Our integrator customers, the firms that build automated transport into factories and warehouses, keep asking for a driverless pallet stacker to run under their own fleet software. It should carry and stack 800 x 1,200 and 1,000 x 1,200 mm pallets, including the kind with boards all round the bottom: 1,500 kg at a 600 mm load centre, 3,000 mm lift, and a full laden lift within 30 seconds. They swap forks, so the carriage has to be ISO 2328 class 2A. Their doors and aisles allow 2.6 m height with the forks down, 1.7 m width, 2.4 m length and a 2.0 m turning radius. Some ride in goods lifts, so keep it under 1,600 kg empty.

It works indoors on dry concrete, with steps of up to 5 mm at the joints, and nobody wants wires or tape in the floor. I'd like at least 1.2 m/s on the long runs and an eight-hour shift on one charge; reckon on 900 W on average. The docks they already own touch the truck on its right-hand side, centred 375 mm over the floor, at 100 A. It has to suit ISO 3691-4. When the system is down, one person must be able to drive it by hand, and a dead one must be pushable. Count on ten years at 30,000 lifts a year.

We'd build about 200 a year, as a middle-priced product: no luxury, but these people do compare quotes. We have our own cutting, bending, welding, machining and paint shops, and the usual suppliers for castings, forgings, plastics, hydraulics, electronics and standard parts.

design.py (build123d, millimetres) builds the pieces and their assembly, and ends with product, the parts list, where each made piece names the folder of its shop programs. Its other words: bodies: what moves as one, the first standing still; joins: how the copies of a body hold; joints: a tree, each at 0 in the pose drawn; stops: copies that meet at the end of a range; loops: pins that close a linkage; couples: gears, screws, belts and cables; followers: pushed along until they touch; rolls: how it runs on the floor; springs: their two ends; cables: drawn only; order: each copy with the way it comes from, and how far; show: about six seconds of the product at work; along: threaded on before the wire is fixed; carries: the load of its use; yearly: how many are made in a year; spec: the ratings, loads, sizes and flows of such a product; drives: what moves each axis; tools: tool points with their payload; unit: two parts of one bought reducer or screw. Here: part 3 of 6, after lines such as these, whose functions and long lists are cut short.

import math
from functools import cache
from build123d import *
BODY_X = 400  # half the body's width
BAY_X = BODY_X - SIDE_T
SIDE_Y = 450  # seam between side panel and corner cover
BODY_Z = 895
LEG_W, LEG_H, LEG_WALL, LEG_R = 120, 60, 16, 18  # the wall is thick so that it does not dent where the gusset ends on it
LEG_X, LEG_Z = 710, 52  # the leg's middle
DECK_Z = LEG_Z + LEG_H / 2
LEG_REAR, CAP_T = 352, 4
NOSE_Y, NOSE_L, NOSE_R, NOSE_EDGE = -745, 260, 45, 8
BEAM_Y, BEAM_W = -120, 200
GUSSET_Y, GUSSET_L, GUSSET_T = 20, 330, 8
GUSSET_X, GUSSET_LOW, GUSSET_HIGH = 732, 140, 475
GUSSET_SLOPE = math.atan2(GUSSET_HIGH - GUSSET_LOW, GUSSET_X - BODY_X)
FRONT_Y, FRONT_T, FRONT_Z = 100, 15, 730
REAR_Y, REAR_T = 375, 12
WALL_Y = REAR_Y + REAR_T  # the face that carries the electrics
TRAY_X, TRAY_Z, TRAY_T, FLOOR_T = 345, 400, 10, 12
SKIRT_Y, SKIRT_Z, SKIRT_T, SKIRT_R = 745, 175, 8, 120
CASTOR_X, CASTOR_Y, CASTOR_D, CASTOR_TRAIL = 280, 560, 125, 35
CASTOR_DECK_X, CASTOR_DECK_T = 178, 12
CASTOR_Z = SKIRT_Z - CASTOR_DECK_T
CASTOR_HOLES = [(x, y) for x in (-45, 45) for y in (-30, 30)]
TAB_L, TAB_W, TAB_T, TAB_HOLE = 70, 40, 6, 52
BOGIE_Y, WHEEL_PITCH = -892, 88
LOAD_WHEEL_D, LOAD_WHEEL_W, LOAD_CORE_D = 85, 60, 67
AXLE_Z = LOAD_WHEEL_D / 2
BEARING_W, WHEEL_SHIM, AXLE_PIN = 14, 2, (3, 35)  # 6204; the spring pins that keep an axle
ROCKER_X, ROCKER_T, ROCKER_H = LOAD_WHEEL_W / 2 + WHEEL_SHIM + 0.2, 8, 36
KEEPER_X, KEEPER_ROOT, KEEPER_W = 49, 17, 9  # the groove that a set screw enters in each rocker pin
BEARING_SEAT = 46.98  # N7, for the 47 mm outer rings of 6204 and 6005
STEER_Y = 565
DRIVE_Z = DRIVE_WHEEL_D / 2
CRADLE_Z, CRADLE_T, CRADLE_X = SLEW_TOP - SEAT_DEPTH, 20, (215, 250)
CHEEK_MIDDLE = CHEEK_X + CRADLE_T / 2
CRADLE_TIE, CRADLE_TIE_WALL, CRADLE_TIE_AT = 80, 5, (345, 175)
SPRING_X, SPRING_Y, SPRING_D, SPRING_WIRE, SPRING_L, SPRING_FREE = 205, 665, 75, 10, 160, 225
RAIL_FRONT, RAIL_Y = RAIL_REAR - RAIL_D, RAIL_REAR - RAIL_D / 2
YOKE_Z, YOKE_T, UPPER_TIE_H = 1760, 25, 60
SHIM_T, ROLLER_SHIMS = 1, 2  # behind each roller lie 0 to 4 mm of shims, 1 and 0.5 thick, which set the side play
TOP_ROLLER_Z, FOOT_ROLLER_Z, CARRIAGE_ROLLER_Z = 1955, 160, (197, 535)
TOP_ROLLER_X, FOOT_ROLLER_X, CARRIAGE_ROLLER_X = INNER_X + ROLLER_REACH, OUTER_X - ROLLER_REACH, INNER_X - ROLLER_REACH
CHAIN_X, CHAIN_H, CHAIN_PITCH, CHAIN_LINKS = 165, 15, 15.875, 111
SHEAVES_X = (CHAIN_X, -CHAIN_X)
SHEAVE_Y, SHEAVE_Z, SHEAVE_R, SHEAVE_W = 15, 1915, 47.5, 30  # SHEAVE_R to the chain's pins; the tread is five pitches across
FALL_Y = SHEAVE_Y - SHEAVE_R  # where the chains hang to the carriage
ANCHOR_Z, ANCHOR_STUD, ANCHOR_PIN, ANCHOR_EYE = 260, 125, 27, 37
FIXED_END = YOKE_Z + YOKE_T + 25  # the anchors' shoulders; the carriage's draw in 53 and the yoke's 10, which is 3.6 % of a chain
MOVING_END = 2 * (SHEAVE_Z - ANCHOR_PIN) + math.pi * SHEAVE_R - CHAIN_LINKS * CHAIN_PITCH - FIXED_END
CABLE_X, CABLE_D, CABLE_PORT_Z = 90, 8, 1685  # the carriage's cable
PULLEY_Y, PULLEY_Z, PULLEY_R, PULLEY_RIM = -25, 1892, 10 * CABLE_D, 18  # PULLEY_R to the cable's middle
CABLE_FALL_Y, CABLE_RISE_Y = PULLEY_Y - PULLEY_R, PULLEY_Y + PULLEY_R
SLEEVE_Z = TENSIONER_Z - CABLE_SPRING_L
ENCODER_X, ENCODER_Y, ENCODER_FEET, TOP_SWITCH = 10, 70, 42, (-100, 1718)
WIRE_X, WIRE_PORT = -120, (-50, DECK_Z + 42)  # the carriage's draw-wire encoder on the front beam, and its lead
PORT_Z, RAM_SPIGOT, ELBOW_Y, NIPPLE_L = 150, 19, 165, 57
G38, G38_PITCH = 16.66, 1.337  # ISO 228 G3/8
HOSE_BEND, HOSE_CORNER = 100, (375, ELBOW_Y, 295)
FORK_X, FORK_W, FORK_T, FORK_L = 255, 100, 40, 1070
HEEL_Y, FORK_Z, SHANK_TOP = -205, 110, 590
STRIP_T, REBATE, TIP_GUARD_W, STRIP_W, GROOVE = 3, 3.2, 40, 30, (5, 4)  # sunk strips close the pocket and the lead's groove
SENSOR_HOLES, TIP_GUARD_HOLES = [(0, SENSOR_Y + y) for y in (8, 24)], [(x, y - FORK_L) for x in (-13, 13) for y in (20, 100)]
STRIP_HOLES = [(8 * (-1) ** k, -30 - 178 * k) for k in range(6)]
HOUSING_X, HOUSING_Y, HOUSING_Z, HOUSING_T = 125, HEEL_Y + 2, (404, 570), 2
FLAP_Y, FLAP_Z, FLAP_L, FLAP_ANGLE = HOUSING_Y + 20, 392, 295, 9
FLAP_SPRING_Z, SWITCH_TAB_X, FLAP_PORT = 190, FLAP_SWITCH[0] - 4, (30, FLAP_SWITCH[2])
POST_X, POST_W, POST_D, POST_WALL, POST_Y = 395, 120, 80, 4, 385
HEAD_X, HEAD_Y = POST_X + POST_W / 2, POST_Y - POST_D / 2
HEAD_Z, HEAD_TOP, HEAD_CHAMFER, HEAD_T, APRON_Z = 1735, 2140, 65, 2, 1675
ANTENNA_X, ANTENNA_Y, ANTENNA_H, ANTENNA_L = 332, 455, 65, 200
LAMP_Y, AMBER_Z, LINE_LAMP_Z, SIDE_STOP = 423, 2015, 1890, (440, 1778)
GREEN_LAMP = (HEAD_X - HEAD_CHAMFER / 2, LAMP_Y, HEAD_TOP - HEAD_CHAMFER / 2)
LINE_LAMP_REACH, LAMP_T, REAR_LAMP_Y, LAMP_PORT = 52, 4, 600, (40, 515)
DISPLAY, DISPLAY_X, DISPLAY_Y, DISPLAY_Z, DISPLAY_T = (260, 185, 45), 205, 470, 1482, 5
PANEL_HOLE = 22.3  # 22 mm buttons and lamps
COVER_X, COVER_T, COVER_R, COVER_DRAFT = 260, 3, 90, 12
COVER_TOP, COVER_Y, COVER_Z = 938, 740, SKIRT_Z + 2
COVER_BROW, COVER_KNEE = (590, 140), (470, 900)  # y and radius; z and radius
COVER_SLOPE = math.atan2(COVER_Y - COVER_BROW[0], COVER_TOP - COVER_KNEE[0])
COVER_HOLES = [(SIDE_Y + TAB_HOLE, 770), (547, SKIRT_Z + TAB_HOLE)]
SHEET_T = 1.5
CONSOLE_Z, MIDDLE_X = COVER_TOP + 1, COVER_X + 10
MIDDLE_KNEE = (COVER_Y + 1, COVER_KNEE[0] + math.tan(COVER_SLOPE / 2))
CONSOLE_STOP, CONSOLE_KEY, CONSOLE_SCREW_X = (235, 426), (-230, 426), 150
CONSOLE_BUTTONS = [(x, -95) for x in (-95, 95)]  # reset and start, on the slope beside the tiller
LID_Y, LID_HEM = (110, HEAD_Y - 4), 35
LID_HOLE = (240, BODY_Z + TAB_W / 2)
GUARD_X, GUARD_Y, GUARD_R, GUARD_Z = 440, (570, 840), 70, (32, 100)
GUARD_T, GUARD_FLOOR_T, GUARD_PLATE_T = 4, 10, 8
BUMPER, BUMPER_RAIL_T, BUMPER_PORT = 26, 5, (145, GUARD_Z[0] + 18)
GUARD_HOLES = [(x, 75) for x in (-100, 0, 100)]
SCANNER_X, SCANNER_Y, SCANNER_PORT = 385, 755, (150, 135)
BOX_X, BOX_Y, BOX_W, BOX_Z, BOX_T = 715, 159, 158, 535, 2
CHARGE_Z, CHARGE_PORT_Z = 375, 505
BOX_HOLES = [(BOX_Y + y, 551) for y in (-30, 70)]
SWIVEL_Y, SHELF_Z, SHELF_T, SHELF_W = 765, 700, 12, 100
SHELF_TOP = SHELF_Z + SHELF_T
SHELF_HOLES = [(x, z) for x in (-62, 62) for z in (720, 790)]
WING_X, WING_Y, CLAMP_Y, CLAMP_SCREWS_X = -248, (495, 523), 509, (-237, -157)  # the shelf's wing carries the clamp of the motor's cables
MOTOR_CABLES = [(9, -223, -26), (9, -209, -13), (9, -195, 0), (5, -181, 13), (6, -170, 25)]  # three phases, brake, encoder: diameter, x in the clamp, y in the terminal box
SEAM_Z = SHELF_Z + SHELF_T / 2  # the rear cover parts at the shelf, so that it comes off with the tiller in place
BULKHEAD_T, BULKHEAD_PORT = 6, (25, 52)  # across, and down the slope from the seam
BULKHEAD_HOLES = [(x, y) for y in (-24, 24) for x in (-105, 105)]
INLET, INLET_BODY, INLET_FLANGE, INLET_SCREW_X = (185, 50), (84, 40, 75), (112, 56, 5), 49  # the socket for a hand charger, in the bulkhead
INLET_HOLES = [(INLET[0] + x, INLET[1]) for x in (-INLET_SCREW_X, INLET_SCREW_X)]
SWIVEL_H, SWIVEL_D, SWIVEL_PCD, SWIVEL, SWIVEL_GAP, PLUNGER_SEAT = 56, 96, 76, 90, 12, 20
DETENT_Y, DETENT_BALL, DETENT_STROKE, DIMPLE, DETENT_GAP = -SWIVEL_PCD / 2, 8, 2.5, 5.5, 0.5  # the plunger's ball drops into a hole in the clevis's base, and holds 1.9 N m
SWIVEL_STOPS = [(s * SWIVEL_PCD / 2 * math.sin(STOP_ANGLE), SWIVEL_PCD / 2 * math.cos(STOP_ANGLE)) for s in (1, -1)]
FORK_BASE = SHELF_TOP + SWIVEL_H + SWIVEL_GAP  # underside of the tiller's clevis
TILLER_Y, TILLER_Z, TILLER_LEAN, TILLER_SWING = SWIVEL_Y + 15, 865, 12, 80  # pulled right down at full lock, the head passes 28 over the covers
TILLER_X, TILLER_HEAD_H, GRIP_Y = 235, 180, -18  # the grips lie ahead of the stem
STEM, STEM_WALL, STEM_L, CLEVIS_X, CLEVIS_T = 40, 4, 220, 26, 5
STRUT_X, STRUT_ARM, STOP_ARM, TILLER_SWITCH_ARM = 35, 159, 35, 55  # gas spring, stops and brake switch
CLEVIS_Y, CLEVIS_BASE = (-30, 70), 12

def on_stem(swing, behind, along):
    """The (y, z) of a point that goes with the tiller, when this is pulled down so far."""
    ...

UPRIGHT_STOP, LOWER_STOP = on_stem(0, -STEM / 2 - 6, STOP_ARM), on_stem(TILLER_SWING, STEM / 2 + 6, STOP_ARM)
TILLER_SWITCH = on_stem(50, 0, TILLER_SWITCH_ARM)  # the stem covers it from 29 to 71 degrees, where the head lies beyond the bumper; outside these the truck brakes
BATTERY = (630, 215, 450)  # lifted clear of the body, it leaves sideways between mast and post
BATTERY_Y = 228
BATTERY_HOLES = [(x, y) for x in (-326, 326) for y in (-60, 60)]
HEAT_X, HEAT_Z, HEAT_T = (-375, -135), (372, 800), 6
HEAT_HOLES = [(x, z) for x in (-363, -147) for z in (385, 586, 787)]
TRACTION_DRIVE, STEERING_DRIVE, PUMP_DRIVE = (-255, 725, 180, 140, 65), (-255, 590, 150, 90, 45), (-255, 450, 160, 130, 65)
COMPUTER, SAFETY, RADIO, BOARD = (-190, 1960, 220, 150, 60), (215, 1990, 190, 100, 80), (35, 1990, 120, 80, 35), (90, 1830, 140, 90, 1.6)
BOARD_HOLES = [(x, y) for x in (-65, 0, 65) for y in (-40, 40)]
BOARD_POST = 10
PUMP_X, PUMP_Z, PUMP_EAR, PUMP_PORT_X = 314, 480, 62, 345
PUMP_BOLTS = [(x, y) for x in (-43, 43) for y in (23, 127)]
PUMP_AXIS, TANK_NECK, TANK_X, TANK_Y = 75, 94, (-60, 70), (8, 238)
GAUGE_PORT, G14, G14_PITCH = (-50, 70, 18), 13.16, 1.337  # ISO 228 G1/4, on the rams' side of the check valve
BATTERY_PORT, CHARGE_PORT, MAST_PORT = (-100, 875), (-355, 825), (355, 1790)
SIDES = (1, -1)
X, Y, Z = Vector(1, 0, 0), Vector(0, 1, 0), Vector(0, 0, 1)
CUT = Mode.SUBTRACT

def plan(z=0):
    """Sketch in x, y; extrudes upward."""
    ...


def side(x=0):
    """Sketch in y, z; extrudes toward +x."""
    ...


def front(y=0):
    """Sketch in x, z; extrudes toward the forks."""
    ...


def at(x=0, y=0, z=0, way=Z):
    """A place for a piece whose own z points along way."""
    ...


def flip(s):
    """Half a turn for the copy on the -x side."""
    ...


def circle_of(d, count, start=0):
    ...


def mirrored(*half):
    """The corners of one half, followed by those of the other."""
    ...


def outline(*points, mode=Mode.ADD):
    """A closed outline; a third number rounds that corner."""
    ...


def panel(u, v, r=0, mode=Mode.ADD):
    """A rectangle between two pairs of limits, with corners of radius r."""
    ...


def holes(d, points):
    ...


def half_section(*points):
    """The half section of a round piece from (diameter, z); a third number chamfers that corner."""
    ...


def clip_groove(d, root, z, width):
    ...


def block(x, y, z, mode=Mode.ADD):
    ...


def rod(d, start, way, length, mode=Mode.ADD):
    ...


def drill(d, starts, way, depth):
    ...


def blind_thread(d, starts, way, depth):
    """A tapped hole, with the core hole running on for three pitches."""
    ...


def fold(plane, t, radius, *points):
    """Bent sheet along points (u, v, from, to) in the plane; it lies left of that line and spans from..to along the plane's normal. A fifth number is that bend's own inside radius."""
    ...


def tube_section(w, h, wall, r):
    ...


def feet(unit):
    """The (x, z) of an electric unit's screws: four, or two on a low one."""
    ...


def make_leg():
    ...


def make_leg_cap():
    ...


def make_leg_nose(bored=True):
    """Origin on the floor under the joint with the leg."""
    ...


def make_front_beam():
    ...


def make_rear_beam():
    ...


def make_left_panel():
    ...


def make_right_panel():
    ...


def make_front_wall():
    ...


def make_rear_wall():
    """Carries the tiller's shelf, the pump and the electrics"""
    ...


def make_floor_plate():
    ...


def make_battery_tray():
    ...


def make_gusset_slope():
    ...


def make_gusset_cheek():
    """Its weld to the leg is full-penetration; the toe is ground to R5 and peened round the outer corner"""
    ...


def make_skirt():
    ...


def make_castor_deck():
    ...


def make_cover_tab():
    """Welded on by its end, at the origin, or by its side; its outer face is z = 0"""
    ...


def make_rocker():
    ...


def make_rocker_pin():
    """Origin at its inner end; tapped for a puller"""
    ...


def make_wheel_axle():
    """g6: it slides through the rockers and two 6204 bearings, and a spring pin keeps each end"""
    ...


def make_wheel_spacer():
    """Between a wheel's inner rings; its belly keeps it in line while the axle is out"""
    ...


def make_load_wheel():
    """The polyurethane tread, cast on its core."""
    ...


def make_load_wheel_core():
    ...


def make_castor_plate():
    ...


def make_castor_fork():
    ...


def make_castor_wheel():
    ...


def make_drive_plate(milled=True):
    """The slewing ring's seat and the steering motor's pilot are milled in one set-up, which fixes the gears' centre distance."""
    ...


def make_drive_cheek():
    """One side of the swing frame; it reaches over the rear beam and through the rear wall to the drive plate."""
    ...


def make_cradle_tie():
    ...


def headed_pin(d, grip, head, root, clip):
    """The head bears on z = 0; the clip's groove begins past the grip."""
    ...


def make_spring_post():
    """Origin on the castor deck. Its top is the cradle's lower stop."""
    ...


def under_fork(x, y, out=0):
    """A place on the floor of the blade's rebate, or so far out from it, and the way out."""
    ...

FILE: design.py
@cache
def make_antenna():
    with BuildPart() as antenna:
        rod(8, (0, 0, 0), -Z, 12)
        rod(13, (0, 0, 0), Z, 14)
        rod(10, (0, 0, 14), Z, ANTENNA_H - 8)
        with Locations(at(0, 0, ANTENNA_H, X)):
            Cone(4.5, 2.5, ANTENNA_L, align=(Align.CENTER, Align.CENTER, Align.MIN))
    return antenna.part


def panel_lamp(d, height):
    """For a 22 mm panel hole; origin on the panel."""
    with BuildPart() as lamp:
        with BuildSketch(Plane.XZ):
            outline((0, -22), (11, -22), (11, 0), (d / 2, 0), (d / 2, height, 0.4 * height), (0, height))
        revolve(axis=Axis.Z)
    return lamp.part


@cache
def make_amber_lamp():
    return panel_lamp(70, 36)


@cache
def make_green_lamp():
    return panel_lamp(50, 22)


@cache
def make_stop_button():
    with BuildPart() as button:
        with BuildSketch(Plane.XZ):
            outline((0, -14), (11, -14), (11, 0), (14.75, 0), (14.75, 11), (9, 11), (9, 20), (20, 20), (20, 39, 9), (0, 39))
        revolve(axis=Axis.Z)
    return button.part


@cache
def make_stop_label():
    return ring(PANEL_HOLE, 60, 1)


@cache
def make_push_button():
    with BuildPart() as button:
        with BuildSketch(Plane.XZ):
            half_section((0, -14), (22, -14), (22, 0), (29.5, 0), (29.5, 11, 1.5), (23.5, 11), (23.5, 9), (22.5, 9), (22.5, 11), (0, 11))
        revolve(axis=Axis.Z)
    return button.part


def make_key_switch():
    with BuildPart() as switch:
        rod(22, (0, 0, 0), -Z, 14)
        rod(29.5, (0, 0, 0), Z, 22)
        with BuildSketch(front(1)):
            outline(*mirrored((4, 22), (4, 28), (12, 32, 3), (12, 52, 6)))
        extrude(amount=2)
    return switch.part


@cache
def make_panel_nut():
    with BuildPart() as panel_nut:
        with BuildSketch():
            RegularPolygon(13.5, 6, major_radius=False)
            holes(22, [(0, 0)])
        extrude(amount=5)
    return panel_nut.part


@cache
def make_contact_block():
    """Clips over the end of a button's body; origin at that end."""
    with BuildPart() as contacts:
        block((-15, 15), (-15, 15), (-6, 3))
        block((-10, 10), (-19, 19), (-33, -6))
        drill(22, [(0, 0, 0)], Z, 3)
    return contacts.part


@cache
def make_lamp_bracket():
    """Origin on the head's side, at the bracket's underside."""
    with BuildPart() as bracket:
        fold(front(), LAMP_T, LAMP_T, (0, 42, -30, 30), (0, 0, -30, 30), (LINE_LAMP_REACH + 20, 0, -30, 30))
        drill(5.5, [(0, y, 28) for y in (-18, 18)], X, LAMP_T)
        drill(6.6, [(LINE_LAMP_REACH, 0, 0)], Z, LAMP_T)
    return bracket.part


def make_rear_lamp_strap():
    with BuildPart() as strap:
        with BuildSketch():
            panel((-20, 20), (455, REAR_LAMP_Y + 20), 6)
            holes(5.5, [(0, y) for y in (470, 510)])
            holes(6.6, [(0, REAR_LAMP_Y)])
        extrude(amount=LAMP_T)
    return strap.part


@cache
def make_line_lamp():
    """Hangs from the origin and leans outward, toward +x."""
    with BuildPart() as lamp:
        with BuildSketch(front(38)):
            outline((-24, 0), (22, 0, 5), (32, -24, 4), (-16, -42, 4))
        extrude(amount=76)
        drill(6, [(0, 0, 0)], -Z, 14)
    return lamp.part


@cache
def make_line_lens():
    down = Vector(18, 0, -48).normalized()
    with BuildPart() as lens:
        with BuildSketch(Plane((8, 0, -33), x_dir=Y, z_dir=down)):
            SlotOverall(62, 28)
        extrude(amount=6)
        fillet(lens.faces().sort_by(Axis((0, 0, 0), down))[-1].edges(), 4)
    return lens.part


def make_display_bracket():
    inside, span = POST_X - POST_W / 2, (-45, 45)
    with BuildPart() as bracket:
        fold(plan(), DISPLAY_T, DISPLAY_T, (inside, POST_Y - 25, *span), (inside, DISPLAY_Y, *span), (DISPLAY_X - 55, DISPLAY_Y, *span))
        drill(5.5, [(DISPLAY_X + x, DISPLAY_Y, z) for x in (-37.5, 37.5) for z in (-25, 25)], -Y, DISPLAY_T)
    return bracket.part


def make_display():
    w, h, d = DISPLAY
    with BuildPart() as display:
        with BuildSketch(front()):
            RectangleRounded(w, h, 10)
        extrude(amount=-d)
        block((14 - w / 2, w / 2 - 14), (d - 1.5, d), (22 - h / 2, h / 2 - 14), CUT)  # screen
        drill(5, [(x, 0, z) for x in (-37.5, 37.5) for z in (-25, 25)], Y, 10)
    return display.part


# Covers

def cover_body(wall, start=COVER_X, s=1):
    """The corner cover's outer shape less wall, running on past its open front and bottom."""
    draft = math.radians(COVER_DRAFT)
    sink = wall / math.cos(draft) + (start - COVER_X) * math.tan(draft)
    brow, knee = sink * math.tan((math.pi / 2 - COVER_SLOPE) / 2), sink * math.tan(COVER_SLOPE / 2)
    with BuildPart() as body:
        with BuildSketch(side(s * start)):
            outline((SIDE_Y - 150, COVER_Z - 150), (COVER_Y - sink, COVER_Z - 150), (COVER_Y - sink, COVER_KNEE[0] - knee, COVER_KNEE[1] - sink), (COVER_BROW[0] - brow, COVER_TOP - sink, COVER_BROW[1] - sink), (SIDE_Y - 150, COVER_TOP - sink))
        extrude(amount=s * (BODY_X - wall - start), taper=COVER_DRAFT)
        rim = body.faces().sort_by(Axis.X)[-1 if s > 0 else 0].edges()
        fillet([e for e in rim if e.center().Y > SIDE_Y - 100 and e.center().Z > COVER_Z - 100], COVER_R - wall)
    return body.part


def corner_cover(s):
    with BuildPart() as cover:
        add(cover_body(0, s=s))
        add(cover_body(COVER_T, COVER_X - 5, s), mode=CUT)
        block((-BODY_X - 1, BODY_X + 1), (SIDE_Y + 2, 2 * COVER_Y), (COVER_Z, 2 * COVER_TOP), Mode.INTERSECT)
        drill(8, [(s * BODY_X, y, z) for y, z in COVER_HOLES], -s * X, COVER_T)
    return cover.part


def make_left_cover():
    return corner_cover(1)


def make_right_cover():
    return corner_cover(-1)

def on_slope(down):
    """The (y, z) of the rear cover's inner face, so far down its slope from the seam."""
    z = SEAM_Z - down * math.cos(COVER_SLOPE)
    return MIDDLE_KNEE[0] - (z - MIDDLE_KNEE[1]) * math.tan(COVER_SLOPE), z


def slope():
    """Sketch across and down the rear cover's slope; extrudes outward."""
    return Plane((0, *on_slope(0)), x_dir=X, z_dir=(0, math.cos(COVER_SLOPE), math.sin(COVER_SLOPE)))


def make_console_cover():
    """Laps over the corner covers; with the tiller pulled down it lifts off."""
    wide, brow = POST_X - POST_W / 2 - 4, math.tan((math.pi / 2 - COVER_SLOPE) / 2)
    with BuildPart() as cover:
        fold(side(), SHEET_T, 0, (LID_Y[1] + 1.5, CONSOLE_Z, -wide, wide), (SIDE_Y, CONSOLE_Z, -wide, wide), (SIDE_Y, CONSOLE_Z, -MIDDLE_X, MIDDLE_X),
             (COVER_BROW[0] + brow, CONSOLE_Z, -MIDDLE_X, MIDDLE_X, COVER_BROW[1] + 1), (*on_slope(-0.5), -MIDDLE_X, MIDDLE_X))
        drill(6.6, [(s * CONSOLE_SCREW_X, REAR_Y + REAR_T / 2, CONSOLE_Z) for s in SIDES], Z, SHEET_T)
        drill(PANEL_HOLE, [(*CONSOLE_STOP, CONSOLE_Z), (*CONSOLE_KEY, CONSOLE_Z)], Z, SHEET_T)
        with BuildSketch(slope()):
            RectangleRounded(SHELF_W + 4, SHELF_T + 8, 2)
            with Locations(*BULKHEAD_HOLES[:2]):
                Circle(3.3)
            with Locations(*CONSOLE_BUTTONS):
                Circle(PANEL_HOLE / 2)
            with Locations((-195, -75), (195, -75)), GridLocations(0, 16, 1, 6):
                SlotOverall(110, 7)  # air outlet
        extrude(amount=SHEET_T, mode=CUT)
    return cover.part


def make_middle_cover():
    """Laps over the corner covers and comes off rearward."""
    with BuildPart() as cover:
        fold(side(), SHEET_T, 0, (*on_slope(0.5), -MIDDLE_X, MIDDLE_X), (*MIDDLE_KNEE, -MIDDLE_X, MIDDLE_X, COVER_KNEE[1] + 1), (MIDDLE_KNEE[0], COVER_Z, -MIDDLE_X, MIDDLE_X))
        drill(6.6, [(s * 200, MIDDLE_KNEE[0], SKIRT_Z + TAB_HOLE) for s in SIDES], Y, SHEET_T)
        with BuildSketch(slope()):
            RectangleRounded(SHELF_W + 4, 2 * (BULKHEAD_PORT[1] + 20), 10)  # for the shelf and the tiller's cables
            with Locations(*BULKHEAD_HOLES[2:]):
                Circle(3.3)
            with Locations(INLET):
                RectangleRounded(INLET_FLANGE[0] + 4, INLET_FLANGE[1] + 10, 6)
        extrude(amount=SHEET_T, mode=CUT)
        with BuildSketch(front(COVER_Y + 5)), Locations((-100, 262), (100, 262)), GridLocations(0, 16, 1, 6):
            SlotOverall(120, 7)  # air inlet
        extrude(amount=6, mode=CUT)
    return cover.part


def make_bulkhead():
    """Welded round the tiller's shelf; both halves of the rear cover and the charging socket are screwed to it"""
    wing = INLET[0] + INLET_FLANGE[0] / 2 + 8
    with BuildPart() as plate:
        with BuildSketch():
            outline((-130, -45, 8), (130, -45, 8), (130, 5, 8), (wing, 5, 8), (wing, 95, 8), (-130, 95, 8))
            panel((-SHELF_W / 2 - 0.2, SHELF_W / 2 + 0.2), (-8.5, 6.5), mode=CUT)
            with Locations(INLET):
                RectangleRounded(INLET_BODY[0] + 1, INLET_BODY[1] + 1, 4, mode=CUT)
            holes(6, BULKHEAD_HOLES + INLET_HOLES)
            holes(30, [BULKHEAD_PORT])
        extrude(amount=-BULKHEAD_T)
    return plate.part


def make_charge_socket():
    """Origin under its flange; its sprung lid is drawn shut"""
    w, h, depth = INLET_BODY
    with BuildPart() as socket:
        with BuildSketch():
            RectangleRounded(*INLET_FLANGE[:2], 5)
            holes(6.6, [(s * INLET_SCREW_X, 0) for s in SIDES])
        extrude(amount=INLET_FLANGE[2])
        with BuildSketch(plan(-depth)):
            RectangleRounded(w, h, 5)
        extrude(amount=depth + 12)
        rod(7, (-30, -h / 2, 8.5), X, 60)  # the lid's hinge
    return socket.part


def make_battery_lid():
    """Lifted, it leaves sideways as the battery does."""
    t, top, skirt, (near, far) = SHEET_T, CONSOLE_Z, BAY_X - 4, LID_Y
    span = (2 * t + 2 - far, -near - 2 * t - 2)
    with BuildPart() as lid:
        fold(front(), t, t, *mirrored((BODY_X - 2, BODY_Z, *span), (BODY_X - 2, top, *span)))
        fold(side(), t, t, *[(y, z, -skirt, skirt) for y, z in ((far, top - LID_HEM), (far, top), (near, top), (near, FRONT_Z + 3))])
        drill(6.6, [(-BODY_X, *LID_HOLE)], X, 2 * BODY_X)
    return lid.part


# Rear guard: the scanners look out between its band and its floor

def guard_outline():
    """Round the skirt, with a millimetre of air at its sides and the back plate's thickness behind it."""
    outline(*mirrored((BODY_X + 1, GUARD_Y[0]), (GUARD_X, GUARD_Y[0]), (GUARD_X, GUARD_Y[1], GUARD_R)))
    outline(*mirrored((BODY_X + 1, GUARD_Y[0] - 1), (BODY_X + 1, SKIRT_Y + GUARD_PLATE_T, SKIRT_R + 8)), mode=CUT)


def make_guard_top():
    with BuildPart() as plate:
        with BuildSketch():
            guard_outline()
            holes(5.5, [(s * (SCANNER_X + k * 18), SCANNER_Y - k * 18) for s in SIDES for k in SIDES])
        extrude(amount=GUARD_T)
    return plate.part


def make_guard_floor():
    with BuildPart() as plate:
        with BuildSketch():
            guard_outline()
        extrude(amount=GUARD_FLOOR_T)
    return plate.part


def make_guard_band():
    span = (GUARD_Z[1], SKIRT_Z - GUARD_T)
    with BuildPart() as band:
        fold(plan(), 3, GUARD_R - 3, *mirrored((GUARD_X, GUARD_Y[0] + GUARD_PLATE_T, *span), (GUARD_X, GUARD_Y[1], *span)))
    return band.part


@cache
def make_guard_end():
    with BuildPart() as end:
        with BuildSketch(front()):
            panel((BODY_X + 1, GUARD_X), (GUARD_Z[0] + GUARD_FLOOR_T, SKIRT_Z - GUARD_T))
        extrude(amount=GUARD_PLATE_T / 2, both=True)
    return end.part


def make_guard_back():
    with BuildPart() as back:
        with BuildSketch(front()):
            panel((-130, 130), (GUARD_Z[0], SKIRT_Z))
            holes(9, GUARD_HOLES)
        extrude(amount=GUARD_PLATE_T)
    return back.part


def make_bumper_rail():
    """Stands on the floor's rim, so that the contact strip is backed over its whole height"""
    span = (GUARD_Z[0] + GUARD_FLOOR_T, GUARD_Z[0] + BUMPER + 2)
    with BuildPart() as rail:
        fold(plan(), BUMPER_RAIL_T, GUARD_R - BUMPER_RAIL_T, *mirrored((GUARD_X, GUARD_Y[0] + GUARD_PLATE_T, *span), (GUARD_X, GUARD_Y[1], *span)))
        drill(6, [(BUMPER_PORT[0], GUARD_Y[1], BUMPER_PORT[1])], -Y, BUMPER_RAIL_T)
    return rail.part


def make_bumper_edge():
    """Contact strip, glued round the guard's floor and rail."""
    with BuildPart() as edge:
        with BuildLine() as path:
            FilletPolyline(*mirrored((GUARD_X, GUARD_Y[0]), (GUARD_X, GUARD_Y[1])), radius=GUARD_R)
        with BuildSketch(front(GUARD_Y[0])):
            outline((GUARD_X, 0), (GUARD_X + BUMPER, 0, 11), (GUARD_X + BUMPER, BUMPER, 11), (GUARD_X, BUMPER))
        sweep(path=path.wire())
    return edge.part


@cache
def make_scanner():
    """Hangs from the origin, its window lowest."""
    with BuildPart() as scanner:
        with BuildSketch(Plane.XZ):
            half_section((0, 0), (80, 0, 2), (80, -66, 3), (68, -66), (56, -102, 3), (0, -102))
        revolve(axis=Axis.Z)
        drill(5, [(k * 18, -k * 18, 0) for k in SIDES], -Z, 10)
    return scanner.part


# Charging box, on the -x gusset

def over_gusset(x):
    return GUSSET_HIGH + 2 - (-x - BODY_X) * math.tan(GUSSET_SLOPE)


def make_charge_box():
    """Roof and outer end."""
    span = (BOX_T - BOX_W / 2, BOX_W / 2 - BOX_T)
    with BuildPart() as box:
        fold(front(), 3, 3, (-BODY_X - 4, BOX_Z, *span), (-BOX_X, BOX_Z, *span), (-BOX_X, over_gusset(3 - BOX_X), *span))
        drill(6.6, [(-BOX_X, s * 62, CHARGE_Z) for s in SIDES], X, 3)
        drill(24, [(-BOX_X, 0, CHARGE_Z + s * 52) for s in SIDES], X, 3)
    return box.part


@cache
def make_charge_box_side():
    with BuildPart() as wall:
        with BuildSketch(front()):
            outline((-BODY_X - 4, BOX_Z), (-BOX_X, BOX_Z, 6), (-BOX_X, over_gusset(-BOX_X)), (-BODY_X - 4, over_gusset(-BODY_X - 4)))
        extrude(amount=BOX_T / 2, both=True)
    return wall.part


def make_charge_box_flange():
    with BuildPart() as flange:
        with BuildSketch(side()):
            panel((-BOX_W / 2 - 12, BOX_W / 2 + 12), (GUSSET_HIGH + 3, BOX_Z + 30), 4)
            holes(9, [(y - BOX_Y, z) for y, z in BOX_HOLES])
            holes(42, [(0, CHARGE_PORT_Z)])
        extrude(amount=4)
    return flange.part


def make_charge_plate():
    """Its z points away from the box."""
    with BuildPart() as plate:
        with BuildSketch():
            RectangleRounded(175, 170, 5)
            holes(6.6, [(s * 62, 0) for s in SIDES])
        extrude(amount=18)
        drill(12, [(s * 62, 0, 18) for s in SIDES], -Z, 10)
        for s in SIDES:
            block((-80, 80), (s * 28, s * 76), (14, 18), CUT)
            drill(10, [(0, s * 52, 0)], Z, 18)
    return plate.part


@cache
def make_charge_contact():
    with BuildPart() as contact:
        block((-80, 80), (-24, 24), (14, 19))
        rod(10, (0, 0, 14), -Z, 34)  # M10 stud
    return contact.part


# Tiller

def make_tiller_shelf():
    """Origin on the swivel's axis"""
    half, (near, far) = SHELF_W / 2, [y - SWIVEL_Y for y in WING_Y]
    with BuildPart() as shelf:
        with BuildSketch():
            outline(*mirrored((half, WALL_Y + 10 - SWIVEL_Y), (half, half, half - 4))[:3], (-half, far, 10), (WING_X, far, 6), (WING_X, near, 6), (-half, near, 10), (-half, WALL_Y + 10 - SWIVEL_Y))
            holes(40, [(0, 0)])
            holes(6.6, circle_of(SWIVEL_PCD, 4, 45))
            holes(13, [(0, DETENT_Y)])
            holes(4, [(s * 30, 0) for s in SIDES])
            holes(5, [(x, CLAMP_Y - SWIVEL_Y) for x in CLAMP_SCREWS_X])
        extrude(amount=SHELF_T)
    return shelf.part


def make_cable_clamp():
    """Origin on the shelf's wing; its two halves are drawn as one"""
    rise = TRACTION_DRIVE[1] - SHELF_TOP
    with BuildPart() as clamp:
        with BuildSketch(front(10)):
            panel((CLAMP_SCREWS_X[0] - 7, CLAMP_SCREWS_X[1] + 7), (0, 2 * rise), 2)
            for d, x, _ in MOTOR_CABLES:
                holes(d, [(x, rise)])
        extrude(amount=20)
        drill(5.5, [(x, 0, 0) for x in CLAMP_SCREWS_X], Z, 2 * rise)
    return clamp.part


def make_shelf_back():
    with BuildPart() as back:
        with BuildSketch(front()):
            panel((-80, 80), (SHELF_Z - 10, SHELF_Z + 110), 6)
            holes(11, SHELF_HOLES)
        extrude(amount=10)
    return back.part


@cache
def make_shelf_rib():
    with BuildPart() as rib:
        with BuildSketch(side(-4)):
            outline((0, 0), (220, 0), (220, 10), (12, 90), (0, 90))
        extrude(amount=8)
    return rib.part


def make_swivel_housing():
    """Seats for two 6005 bearings"""
    with BuildPart() as housing:
        with BuildSketch(Plane.XZ):
            half_section((BEARING_SEAT, 0, 0.5), (SWIVEL_D, 0, 0.5), (SWIVEL_D, SWIVEL_H, 1), (BEARING_SEAT, SWIVEL_H, 0.5), (BEARING_SEAT, SWIVEL_H - 12), (42, SWIVEL_H - 12), (42, 12), (BEARING_SEAT, 12))
        revolve(axis=Axis.Z)
        blind_thread(6, [(x, y, 0) for x, y in circle_of(SWIVEL_PCD, 4, 45)], Z, 11)
        blind_thread(10, [(x, y, SWIVEL_H) for x, y in SWIVEL_STOPS], -Z, 15)
        drill(12, [(0, DETENT_Y, SWIVEL_H)], -Z, PLUNGER_SEAT)
        drill(13, [(0, DETENT_Y, 0)], Z, SWIVEL_H - PLUNGER_SEAT)
    return housing.part


def make_swivel_shaft():
    """Origin on the shelf; bored for the tiller's cables"""
    collar = SWIVEL_H + SWIVEL_GAP
    with BuildPart() as shaft:
        with BuildSketch(Plane.XZ):
            half_section((12, -30), (24, -30, 1), (24, -6), (25.01, -6), *clip_groove(25.01, 23.9, -1.3, 1.3), (25.01, SWIVEL_H), (31, SWIVEL_H), (31, collar), (20, collar), (20, collar + CLEVIS_BASE, 1), (12, collar + CLEVIS_BASE))
        revolve(axis=Axis.Z)
    return shaft.part


def make_plunger_body():
    """Origin at its nose"""
    with BuildPart() as body:
        with BuildSketch(Plane.XZ):
            half_section((0, -26), (12, -26, 1), (12, 0, 1), (7.8, 0), (7.8, -0.5), (8.1, -0.5), (8.1, -16), (0, -16))
        revolve(axis=Axis.Z)
        with BuildSketch(plan(-26)):
            RegularPolygon(3, 6, major_radius=False)
        extrude(amount=4.8, mode=CUT)
    return body.part


def make_plunger_ball():
    """Origin at the plunger's nose, with the ball right out."""
    with BuildPart() as ball:
        with Locations((0, 0, DETENT_STROKE - DETENT_BALL / 2)):
            Sphere(DETENT_BALL / 2)
    return ball.part


def make_swivel_sensor():
    with BuildPart() as sensor:
        with BuildSketch():
            SlotOverall(72, 14)
            holes(4.5, [(s * 30, 0) for s in SIDES])
        extrude(amount=-3)
        rod(48, (0, 0, 0), -Z, 14)
        drill(24.2, [(0, 0, 0)], -Z, 14)
    return sensor.part


@cache
def make_clevis_cheek():
    """Stands on the clevis's base; the brake switch goes in on the side away from the gas spring."""
    (near, far), foot = [SWIVEL_Y + y for y in CLEVIS_Y], FORK_BASE + CLEVIS_BASE
    with BuildPart() as cheek:
        with BuildSketch(side(-CLEVIS_T / 2)):
            outline((near, foot), (far, foot), (far, LOWER_STOP[1] + 15, 20), (TILLER_SWITCH[0] + 14, TILLER_SWITCH[1] + 16, 14), (near, UPRIGHT_STOP[1] + 16, 12))
            holes(12, [(TILLER_Y, TILLER_Z), LOWER_STOP, TILLER_SWITCH])
            holes(11.97, [UPRIGHT_STOP])
        extrude(amount=CLEVIS_T)
    return cheek.part


def make_clevis_base():
    """The detent's ball runs under its rim."""
    with BuildPart() as base:
        with BuildSketch():
            Circle(SWIVEL_D / 2)
            panel((-CLEVIS_X - 4, CLEVIS_X + 4), (0, CLEVIS_Y[1] + 4), 6)
            holes(20.3, [(0, 0)])
            holes(10, [(0, SWIVEL_PCD / 2)])
            holes(DIMPLE, [(0, DETENT_Y)])
        extrude(amount=CLEVIS_BASE)
    return base.part


def make_tiller_stem():
    """Origin on its pivot."""
    with BuildPart() as stem:
        with BuildSketch(plan(-20)):
            tube_section(STEM, STEM, STEM_WALL, 1.5 * STEM_WALL)
        extrude(amount=STEM_L + 20)
        drill(12, [(-STEM / 2, 0, z) for z in (0, STRUT_ARM)], X, STEM)
        drill(9, [(0, STEM / 2, STEM_L - 25)], -Y, STEM)
    return stem.part


def make_tiller_pin():
    return headed_pin(12, 2 * CLEVIS_X, 17, 11.5, 1.1)


@cache
def make_strut_pin():
    """Carries an eye of the gas spring; the lower one is the tiller's lower stop too"""
    with BuildPart() as pin:
        with BuildSketch(Plane.XZ):
            half_section((0, -CLEVIS_X), (12.04, -CLEVIS_X, 1), (12.04, STRUT_X - 3.3, 0.5), (6, STRUT_X - 3.3), *clip_groove(6, 5, STRUT_X + 3.3, 0.75), (6, STRUT_X + 6, 0.4), (0, STRUT_X + 6))
        revolve(axis=Axis.Z)
    return pin.part


def strut_eye():
    rod(12, (-3, 0, 0), X, 6)
    block((-3, 3), (-4, 4), (0, 16))
    drill(6.1, [(-3, 0, 0)], X, 6)


def make_strut_tube():
    with BuildPart() as tube:
        strut_eye()
        rod(15, (0, 0, 16), Z, 90)
        drill(6.05, [(0, 0, 106)], -Z, 86)
    return tube.part


def make_strut_rod():
    with BuildPart() as plunger:
        strut_eye()
        rod(6, (0, 0, 16), Z, 86)
    return plunger.part


def make_tiller_head():
    """Origin on the stem's upper end. Two arms carry the grips."""
    top = TILLER_HEAD_H
    with BuildPart() as head:
        with BuildSketch(side(-58)):
            outline((-38, -52), (34, -52), (38, 20, 60), (16, top, 26), (-62, top, 26), (-66, 70, 80))
        extrude(amount=116)
        with BuildSketch(front(60)):
            outline(*mirrored((32, -52), (58, 10, 60), (58, top, 20)))
        extrude(amount=140, mode=Mode.INTERSECT)
        with BuildSketch(front(GRIP_Y + 18)):
            outline(*mirrored((30, -50), (130, -6, 120), (TILLER_X, 36, 34), (TILLER_X, 88), (TILLER_X - 26, 88), (TILLER_X - 26, 52, 14), (120, 34, 120), (30, 30)))
        extrude(amount=36)
        block((-STEM / 2 - 0.1, STEM / 2 + 0.1), (-STEM / 2 - 0.1, STEM / 2 + 0.1), (-52, 0), CUT)
        drill(9, [(0, 45, -25)], -Y, 30)
        drill(15, [(0, 45, -25)], -Y, 19)
        drill(8, [(0, -STEM / 2, -25)], -Y, 17)
    return head.part


@cache
def make_tiller_grip():
    with BuildPart() as grip:
        with BuildLine(front()) as path:
            FilletPolyline((TILLER_X - 13, 88), (TILLER_X - 13, 110), (50, 138), radius=18)
        with BuildSketch(plan(88)), Locations((TILLER_X - 13, 0)):
            Circle(13)
        sweep(path=path.wire())
        block((0, 58), (-30, 30), (100, 170), CUT)
    return grip.part


# Bought electrics and hydraulics, drawn by their outsides

def electric_unit(unit, fins=0):
    """Stands on the wall y = 0, its terminals toward +y."""
    x, z, w, h, d = unit
    with BuildPart() as case:
        with BuildSketch(front()):
            RectangleRounded(w, h, 4)
            holes(5.5, [(u - x, v - z) for u, v in feet(unit)])
        extrude(amount=-5)
        with BuildSketch(front(5)):
            RectangleRounded(w - 30, h - 4, 6)
        extrude(amount=13 - d)
        block((24 - w / 2, w / 2 - 24), (d - 8, d), (-9, 9))  # row of terminals and keyed sockets
        for k in range(fins):
            for s in SIDES:
                block((20 - w / 2, w / 2 - 20), (d - 16, d - 8), (s * (18 + 9 * k), s * (23 + 9 * k)), CUT)
    return case.part


def make_heat_plate():
    with BuildPart() as plate:
        with BuildSketch(front()):
            panel(HEAT_X, HEAT_Z, 6)
            holes(6.6, HEAT_HOLES)
            holes(5, [p for unit in (TRACTION_DRIVE, PUMP_DRIVE, STEERING_DRIVE) for p in feet(unit)])
        extrude(amount=HEAT_T)
    return plate.part


def make_lamp_board():
    with BuildPart() as board:
        with BuildSketch():
            RectangleRounded(*BOARD[2:4], 3)
            holes(3.2, BOARD_HOLES)
        extrude(amount=BOARD[4])
    return board.part


@cache
def make_board_post():
    with BuildPart() as spacer:
        with BuildSketch():
            RegularPolygon(2.75, 6, major_radius=False)
        extrude(amount=BOARD_POST)
        rod(3, (0, 0, 0), -Z, 6)
        drill(3, [(0, 0, BOARD_POST)], -Z, 7)
    return spacer.part


def make_battery():
    w, d, h = BATTERY
    with BuildPart() as battery:
        with BuildSketch():
            RectangleRounded(w + 40, d - 60, 6)
            holes(9, BATTERY_HOLES)
        extrude(amount=4)
        with BuildSketch():
            RectangleRounded(w, d, 8)
        extrude(amount=h)
        block((BATTERY_PORT[0] - 28, BATTERY_PORT[0] + 28), (-40, 40), (h, h + 42))  # socket, 350 A
        for s in SIDES:
            block((s * 240, s * 252), (-50, 50), (h, h + 30))  # lifting eyes
            drill(18, [(s * 240, 0, h + 15)], s * X, 12)
    return battery.part


def make_pump_block():
    """Origin on the rear wall, at the height of its screws and of its G3/8 nipple, which reaches through the wall."""
    with BuildPart() as manifold:
        block((-50, 50), (0, 140), (-30, 30))
        block((-PUMP_EAR - 11, PUMP_EAR + 11), (0, 10), (-30, 30))
        rod(TANK_NECK, (0, PUMP_AXIS, -30), -Z, 20)  # the tank's spigot, with an O-ring
        rod(G38, (PUMP_PORT_X - PUMP_X, 0, 0), -Y, NIPPLE_L - 20)
        add(Pos(0, PUMP_AXIS, -44) * ring(TANK_NECK - 4, TANK_NECK, 6), mode=CUT)  # groove for the neck's bead
        drill(11, [(s * PUMP_EAR, 0, 0) for s in SIDES], Y, 10)
        drill(6, [(x, y, 30) for x, y in PUMP_BOLTS], -Z, 22)
        rod(36, (-22, 140, 0), Y, 50)  # lowering valve
        rod(22, (26, 140, 0), Y, 28)  # relief valve
        drill(G14, [GAUGE_PORT], X, 14)
    return manifold.part


def make_pressure_sensor():
    """Origin on its sealing face."""
    with BuildPart() as sensor:
        with BuildSketch():
            RegularPolygon(11, 6, major_radius=False)
        extrude(amount=9)
        rod(G14, (0, 0, 0), -Z, 12)
        rod(20, (0, 0, 9), Z, 30)
        rod(12, (0, 0, 39), Z, 11)  # M12 plug
    return sensor.part


def make_pump_motor():
    with BuildPart() as motor:
        with BuildSketch(Plane.XZ):
            half_section((0, 30), (98, 30), (98, 44), (114, 44), (114, 230, 8), (0, 230))
        revolve(axis=Axis.Z)
        with BuildSketch(plan(30)):
            RectangleRounded(100, 120, 7)
            holes(6.6, [(x, y - PUMP_AXIS) for x, y in PUMP_BOLTS])
        extrude(amount=8)
        for s in SIDES:
            rod(10, (s * 25, 0, 230), Z, 16)
    return motor.part


def make_oil_tank():
    with BuildPart() as tank:
        with BuildSketch(plan(-52)):
            panel(TANK_X, TANK_Y, 24)
        extrude(amount=-243)
        with BuildSketch(plan(-55)):
            panel(*[(low + 3, high - 3) for low, high in (TANK_X, TANK_Y)], 21)
        extrude(amount=-237, mode=CUT)
        rod(TANK_NECK + 6, (0, PUMP_AXIS, -30), -Z, 22)
        rod(36, (35, 205, -52), Z, 22)  # filler with breather cap
        drill(TANK_NECK, [(0, PUMP_AXIS, -30)], -Z, 25)
        add(Pos(0, PUMP_AXIS, -44) * ring(TANK_NECK - 4, TANK_NECK, 6))  # the clip holds this bead in the spigot's groove
    return tank.part


def make_tank_clamp():
    """A worm-drive band round the tank's neck."""
    with BuildPart() as band:
        rod(TANK_NECK + 8, (0, 0, -6), Z, 12)
        rod(11, (-12, TANK_NECK / 2 + 8.5, 0), X, 30)
        drill(TANK_NECK + 6, [(0, 0, -6)], Z, 12)
    return band.part


# Standard parts

def ring(bore, d, length):
    with BuildPart() as part:
        with BuildSketch():
            Circle(d / 2)
            holes(bore, [(0, 0)])
        extrude(amount=length)
    return part.part


CAP_HEADS = {3: (5.5, 2.5), 4: (7, 3), 5: (8.5, 4), 6: (10, 5), 8: (13, 6), 10: (16, 8), 12: (18, 10), 14: (21, 12), 16: (24, 14)}  # diameter, key
BUTTON_HEADS = {4: (7.6, 2.5), 5: (9.5, 3), 6: (10.5, 4), 8: (14, 5)}
CIRCLIPS = {12: (11.5, 1, 3.3, 1.8), 20: (19, 1.2, 4, 2.6), 25: (23.9, 1.2, 4.4, 3)}  # groove, thickness, lugs, back
WASHER, WIDE_WASHER = (6.4, 12, 1.6), (10.5, 30, 2.5)  # ISO 7089 M6, ISO 7093 M10
NUTS = {5: (8, 4.7), 6: (10, 5.2), 8: (13, 6.8), 10: (16, 8.4), 16: (24, 14.8)}  # across flats, height
LOCK_NUTS = {5: 6.2, 6: 7, 16: 19.6}  # height over the nylon insert


@cache
def screw(d, length, button=False):
    """ISO 4762, or with a button head ISO 7380."""
    across, key = (BUTTON_HEADS if button else CAP_HEADS)[d]
    height = 0.55 * d if button else d
    crown = [(across, 0.1 * d), (0.85 * across, 0.3 * d), (1.25 * key, height)] if button else [(across, height, 0.1 * d)]
    with BuildPart() as part:
        with BuildSketch(Plane.XZ):
            half_section((0, -length), (d, -length, 0.5), (d, 0), (across, 0), *crown, (0, height))
        revolve(axis=Axis.Z)
        with BuildSketch(plan(height)):
            RegularPolygon(key / 2, 6, major_radius=False)
        extrude(amount=-0.55 * height, mode=CUT)
    return part.part


@cache
def nut(d, lock=False):
    """ISO 4032, or with a nylon insert ISO 7040."""
    across, height = NUTS[d]
    with BuildPart() as part:
        with BuildSketch():
            RegularPolygon(across / 2, 6, major_radius=False)
        extrude(amount=height)
        if lock:
            rod(0.94 * across, (0, 0, 0), Z, LOCK_NUTS[d])
        drill(d, [(0, 0, 0)], Z, 2 * height)
    return part.part


@cache
def set_screw(d, length):
    """ISO 4026; origin on its socket end."""
    with BuildPart() as part:
        with BuildSketch(Plane.XZ):
            half_section((0, -length), (d, -length, 0.6), (d, 0), (0, 0))
        revolve(axis=Axis.Z)
        with BuildSketch():
            RegularPolygon(d / 4, 6, major_radius=False)
        extrude(amount=-d, mode=CUT)
    return part.part


@cache
def sunk_screw(d, length):
    """ISO 10642; origin on the face that it is sunk in."""
    across = 2.24 * d
    with BuildPart() as part:
        with BuildSketch(Plane.XZ):
            half_section((0, -length - 0.1), (d, -length - 0.1, 0.1 * d), (d, (d - across) / 2 - 0.1), (across, -0.1), (0, -0.1))
        revolve(axis=Axis.Z)
        with BuildSketch(plan(-0.1)):
            RegularPolygon((d + 1) / 4, 6, major_radius=False)
        extrude(amount=-0.4 * d, mode=CUT)
    return part.part


@cache
def spring_pin(d, length):
    """ISO 8752, as it sits in its hole; origin in its middle."""
    with BuildPart() as part:
        with BuildSketch(Plane.XZ):
            half_section((0.6 * d, -length / 2), (d, -length / 2, 0.1 * d), (d, length / 2, 0.1 * d), (0.6 * d, length / 2))
        revolve(axis=Axis.Z)
        block((-0.06 * d, 0.06 * d), (-d, 0), (-length, length), CUT)
    return part.part


@cache
def make_gland():
    """M16 x 1.5."""
    with BuildPart() as gland:
        with BuildSketch(Plane.XZ):
            half_section((10, -8), (16, -8), (16, 0), (15.2, 0), (15.2, 5.5), (21.2, 5.5), (21.2, 20), (15.2, 25), (10, 25))
        revolve(axis=Axis.Z)
        with BuildSketch():
            RegularPolygon(9.5, 6, major_radius=False)
            holes(10, [(0, 0)])
        extrude(amount=3.5)
    return gland.part


@cache
def dowel(d, length):
    with BuildPart() as part:
        with BuildSketch(Plane.XZ):
            half_section((0, 0), (d, 0, d / 10), (d, length, d / 10), (0, length))
        revolve(axis=Axis.Z)
    return part.part


@cache
def circlip(d):
    """DIN 471, as it sits in its groove."""
    groove, t, lug, back = CIRCLIPS[d]
    with BuildPart() as part:
        with BuildSketch():
            with Locations((0, 0.2 * back)):
                Circle(groove / 2 + 0.8 * back)
            panel((-0.09 * d - lug, 0.09 * d + lug), (-groove, -0.3 * groove))
            Circle(groove / 2 + lug, mode=Mode.INTERSECT)
            holes(groove, [(0, 0)])
            panel((-0.09 * d, 0.09 * d), (-groove, 0), mode=CUT)
            holes(lug / 2, [(s * (0.09 * d + lug / 2), -math.sqrt((groove + lug) ** 2 / 4 - (0.09 * d + lug / 2) ** 2)) for s in SIDES])
        extrude(amount=t)
    return part.part


@cache
def e_clip(groove, outside, t):
    with BuildPart() as part:
        with BuildSketch():
            Circle(outside / 2)
            holes(groove, [(0, 0)])
            panel((-0.42 * groove, 0.42 * groove), (0, outside), mode=CUT)
        extrude(amount=t)
    return part.part


@cache
def grommet(hole, bore, wall):
    """A push-in grommet: its flange lies on z = 0, its lip snaps out behind the wall."""
    with BuildPart() as part:
        with BuildSketch(Plane.XZ):
            half_section((bore, -wall - 2), (hole - 0.6, -wall - 2), (hole + 1.4, -wall), (hole, -wall), (hole, 0), (hole + 4, 0), (hole + 4, 2, 1), (bore, 2))
        revolve(axis=Axis.Z)
    return part.part


@cache
def race(bore, d, width):
    """One ring of a ball bearing, or a plain bush."""
    return ring(bore, d, width)


# Places that several pieces share
WHEEL_AXES = [(s * LEG_X, BOGIE_Y + k * WHEEL_PITCH / 2, AXLE_Z) for s in SIDES for k in SIDES]
WHEEL_BEARINGS = [at(x + s * (LOAD_WHEEL_W / 2 - BEARING_W), y, z, s * X) for x, y, z in WHEEL_AXES for s in SIDES]
SHOULDERS = [at(s * x, RAIL_Y, z, s * way) for x, way, heights in ((TOP_ROLLER_X, -X, [TOP_ROLLER_Z]), (FOOT_ROLLER_X, X, [FOOT_ROLLER_Z]), (CARRIAGE_ROLLER_X, X, CARRIAGE_ROLLER_Z)) for s in SIDES for z in heights]
ROLLERS = [place * Pos(0, 0, ROLLER_SHIMS * SHIM_T) for place in SHOULDERS]
SHEAVE_AXES = [*[(x, SHEAVE_Y, SHEAVE_Z) for x in SHEAVES_X], (CABLE_X, PULLEY_Y, PULLEY_Z)]
SLEEVE = Pos(CABLE_X, CABLE_FALL_Y, SLEEVE_Z)
FORKS = [Pos(s * FORK_X, HEEL_Y, FORK_Z) for s in SIDES]
STRIP_SCREWS = [under_fork(*hole, STRIP_T) for hole in TIP_GUARD_HOLES + STRIP_HOLES]
HEIGHT_ENCODERS = [Pos(ENCODER_X, ENCODER_Y, YOKE_Z + YOKE_T) * Rot(0, 0, 180), Pos(WIRE_X, FALL_Y, DECK_Z) * Rot(0, 0, -90)]
ELBOW_WAY = (Vector(HOSE_CORNER) - Vector(0, ELBOW_Y, PORT_Z)).normalized()
ANCHORS = [(s * CHAIN_X, *place) for place in ((SHEAVE_Y + SHEAVE_R, YOKE_Z, FIXED_END), (FALL_Y, ANCHOR_Z, MOVING_END)) for s in SIDES]  # x, y, plate, shoulder

DRIVE, WHEEL = Pos(0, STEER_Y, 0), at(0, STEER_Y, DRIVE_Z, X)
FLAP = Pos(0, FLAP_Y, FLAP_Z) * Rot(-FLAP_ANGLE, 0, 0)
PEG = FLAP * at(0, HOUSING_Y - FLAP_Y + HOUSING_T, FLAP_SPRING_Z - FLAP_Z - 4.5, Y)
STEM_PLACE = Pos(0, TILLER_Y, TILLER_Z) * Rot(TILLER_LEAN, 0, 0)
STRUT_FOOT, STRUT_TOP = Vector(STRUT_X, *LOWER_STOP), Vector(STRUT_X, *on_stem(0, 0, STRUT_ARM))
STRUT_WAY = (STRUT_TOP - STRUT_FOOT).normalized()
SLANTS = [Vector(s, 0, 1).normalized() for s in SIDES]
CONSOLE_TOP = CONSOLE_Z + SHEET_T
STOPS = [*[(at(s * HEAD_X, *SIDE_STOP, s * X), HEAD_T) for s in SIDES], (at(*CONSOLE_STOP, CONSOLE_TOP), SHEET_T)]  # place and panel
KEY = at(*CONSOLE_KEY, CONSOLE_TOP)
AMBER = [at(s * HEAD_X, LAMP_Y, AMBER_Z, s * X) for s in SIDES]
GREEN = [at(s * GREEN_LAMP[0], *GREEN_LAMP[1:], way) for s, way in zip(SIDES, SLANTS)]
LINE_LAMPS = [*[Pos(s * (HEAD_X + LINE_LAMP_REACH), LAMP_Y, LINE_LAMP_Z) * flip(s) for s in SIDES], Pos(0, REAR_LAMP_Y, HEAD_Z - LAMP_T) * Rot(0, 0, 90)]
SCANNERS = [Pos(s * SCANNER_X, SCANNER_Y, SKIRT_Z - GUARD_T) * Rot(0, 0, 45 - 45 * s) for s in SIDES]
CHARGE_PLATE = at(-BOX_X, BOX_Y, CHARGE_Z, -X)
SLOPE = slope().location
BUTTONS, SOCKET = [SLOPE * Pos(x, y, SHEET_T) for x, y in CONSOLE_BUTTONS], SLOPE * Pos(*INLET)
GAUGE = at(*(Vector(PUMP_X, WALL_Y, PUMP_Z) + GAUGE_PORT), -X)
HEAT_Y = WALL_Y + HEAT_T
DOWN = Rot(180, 0, 0)


def tab(origin, along, outward):
    return Location(Plane(origin, x_dir=along, z_dir=outward))


def on_wall(unit, y):
    return Pos(unit[0], y, unit[1]) * electric_unit(unit, 4 if unit[3] >= 130 else 0)


if __name__ == "__main__":
    assembly = Compound(children=[
        Location((0, BEAM_Y + BEAM_W / 2, LEG_Z)) * make_front_beam(),  # Front beam-1
        Location((0, LEG_REAR - LEG_W / 2 - CAP_T, LEG_Z)) * make_rear_beam(),  # Rear beam-1
        *[Pos(s * LEG_X, LEG_REAR - CAP_T, LEG_Z) * make_leg() for s in SIDES],  # Leg
        *[Pos(s * LEG_X, LEG_REAR, LEG_Z) * make_leg_cap() for s in SIDES],  # Leg cap
        *[Pos(s * LEG_X, NOSE_Y, 0) * make_leg_nose() for s in SIDES],  # Leg nose
        Location((BAY_X, 0, 0)) * make_left_panel(),  # Left panel-1
        Location((-BODY_X, 0, 0)) * make_right_panel(),  # Right panel-1
        Location((0, FRONT_Y + FRONT_T, 0)) * make_front_wall(),  # Front wall-1
        Location((0, WALL_Y, 0)) * make_rear_wall(),  # Rear wall-1
        Location((0, 0, DECK_Z)) * make_floor_plate(),  # Floor plate-1
        Location((0, BATTERY_Y, TRAY_Z - TRAY_T)) * make_battery_tray(),  # Battery tray-1
        *[Pos(0, GUSSET_Y + GUSSET_L / 2, 0) * flip(s) * make_gusset_slope() for s in SIDES],  # Gusset slope
        *[Pos(0, GUSSET_Y + y, 0) * flip(s) * make_gusset_cheek() for s in SIDES for y in (GUSSET_T / 2, GUSSET_L - GUSSET_T / 2)],  # Gusset cheek
        Location((0, 0, 0)) * make_skirt(),  # Skirt-1
        *[Pos(0, 0, SKIRT_Z - CASTOR_DECK_T / 2) * Rot(0, 90 - 90 * s, 0) * make_castor_deck() for s in SIDES],  # Castor deck
        *[Pos(s * SPRING_X, SPRING_Y, SKIRT_Z) * make_spring_post() for s in SIDES],  # Spring post
        *[tab((s * (BODY_X - COVER_T), SIDE_Y, COVER_HOLES[0][1]), Y, s * X) * make_cover_tab() for s in SIDES],  # Cover tab
        *[tab((s * (BODY_X - COVER_T), COVER_HOLES[1][0], SKIRT_Z), Z, s * X) * make_cover_tab() for s in SIDES],  # Cover tab
        *[tab((s * 200, MIDDLE_KNEE[0], SKIRT_Z), Z, Y) * make_cover_tab() for s in SIDES],  # Cover tab
        *[tab((s * (BODY_X - 2 - SHEET_T), LID_HOLE[0] - TAB_HOLE, LID_HOLE[1]), Y, s * X) * make_cover_tab() for s in SIDES],  # Cover tab

        *[Pos(s * LEG_X + k * (ROCKER_X + ROCKER_T / 2), BOGIE_Y, AXLE_Z) * make_rocker() for s in SIDES for k in SIDES],  # Rocker
        *[at(s * LEG_X + k * ROCKER_X, BOGIE_Y, AXLE_Z, k * X) * make_rocker_pin() for s in SIDES for k in SIDES],  # Rocker pin
        *[at(s * LEG_X + k * KEEPER_X, BOGIE_Y, AXLE_Z + KEEPER_ROOT / 2 + 25) * set_screw(8, 25) for s in SIDES for k in SIDES],  # Keeper screw
        *[at(*p, X) * make_wheel_axle() for p in WHEEL_AXES],  # Wheel axle
        *[Pos(x + s * (ROCKER_X + ROCKER_T / 2), y, z) * spring_pin(*AXLE_PIN) for x, y, z in WHEEL_AXES for s in SIDES],  # Axle pin
        *[at(*p, X) * make_wheel_spacer() for p in WHEEL_AXES],  # Wheel spacer
        *[at(*p, X) * make_load_wheel() for p in WHEEL_AXES],  # Load wheel
        *[at(*p, X) * make_load_wheel_core() for p in WHEEL_AXES],  # Load wheel core
        *[place * race(20, 28.6, BEARING_W) for place in WHEEL_BEARINGS],  # Wheel bearing inner
        *[place * race(28.7, 47, BEARING_W) for place in WHEEL_BEARINGS],  # Wheel bearing outer
        *[place * Pos(0, 0, BEARING_W) * race(20.1, 28, WHEEL_SHIM) for place in WHEEL_BEARINGS],  # Wheel shim
        *[Pos(s * CASTOR_X, CASTOR_Y, 0) * make_castor_plate() for s in SIDES],  # Castor plate
        *[Pos(s * CASTOR_X, CASTOR_Y, 0) * make_castor_fork() for s in SIDES],  # Castor fork
        *[at(s * CASTOR_X, CASTOR_Y + CASTOR_TRAIL, CASTOR_D / 2, X) * make_castor_wheel() for s in SIDES],  # Castor wheel
        *[at(s * CASTOR_X + x, CASTOR_Y + y, CASTOR_Z - 6, -Z) * screw(10, 16) for s in SIDES for x, y in CASTOR_HOLES],  # Castor screw

        Location((0, STEER_Y, CRADLE_Z)) * make_drive_plate(),  # Drive plate-1
        *[Pos(s * CHEEK_MIDDLE, 0, 0) * make_drive_cheek() for s in SIDES],  # Drive cheek
        Location((0, *CRADLE_TIE_AT)) * make_cradle_tie(),  # Cradle tie-1
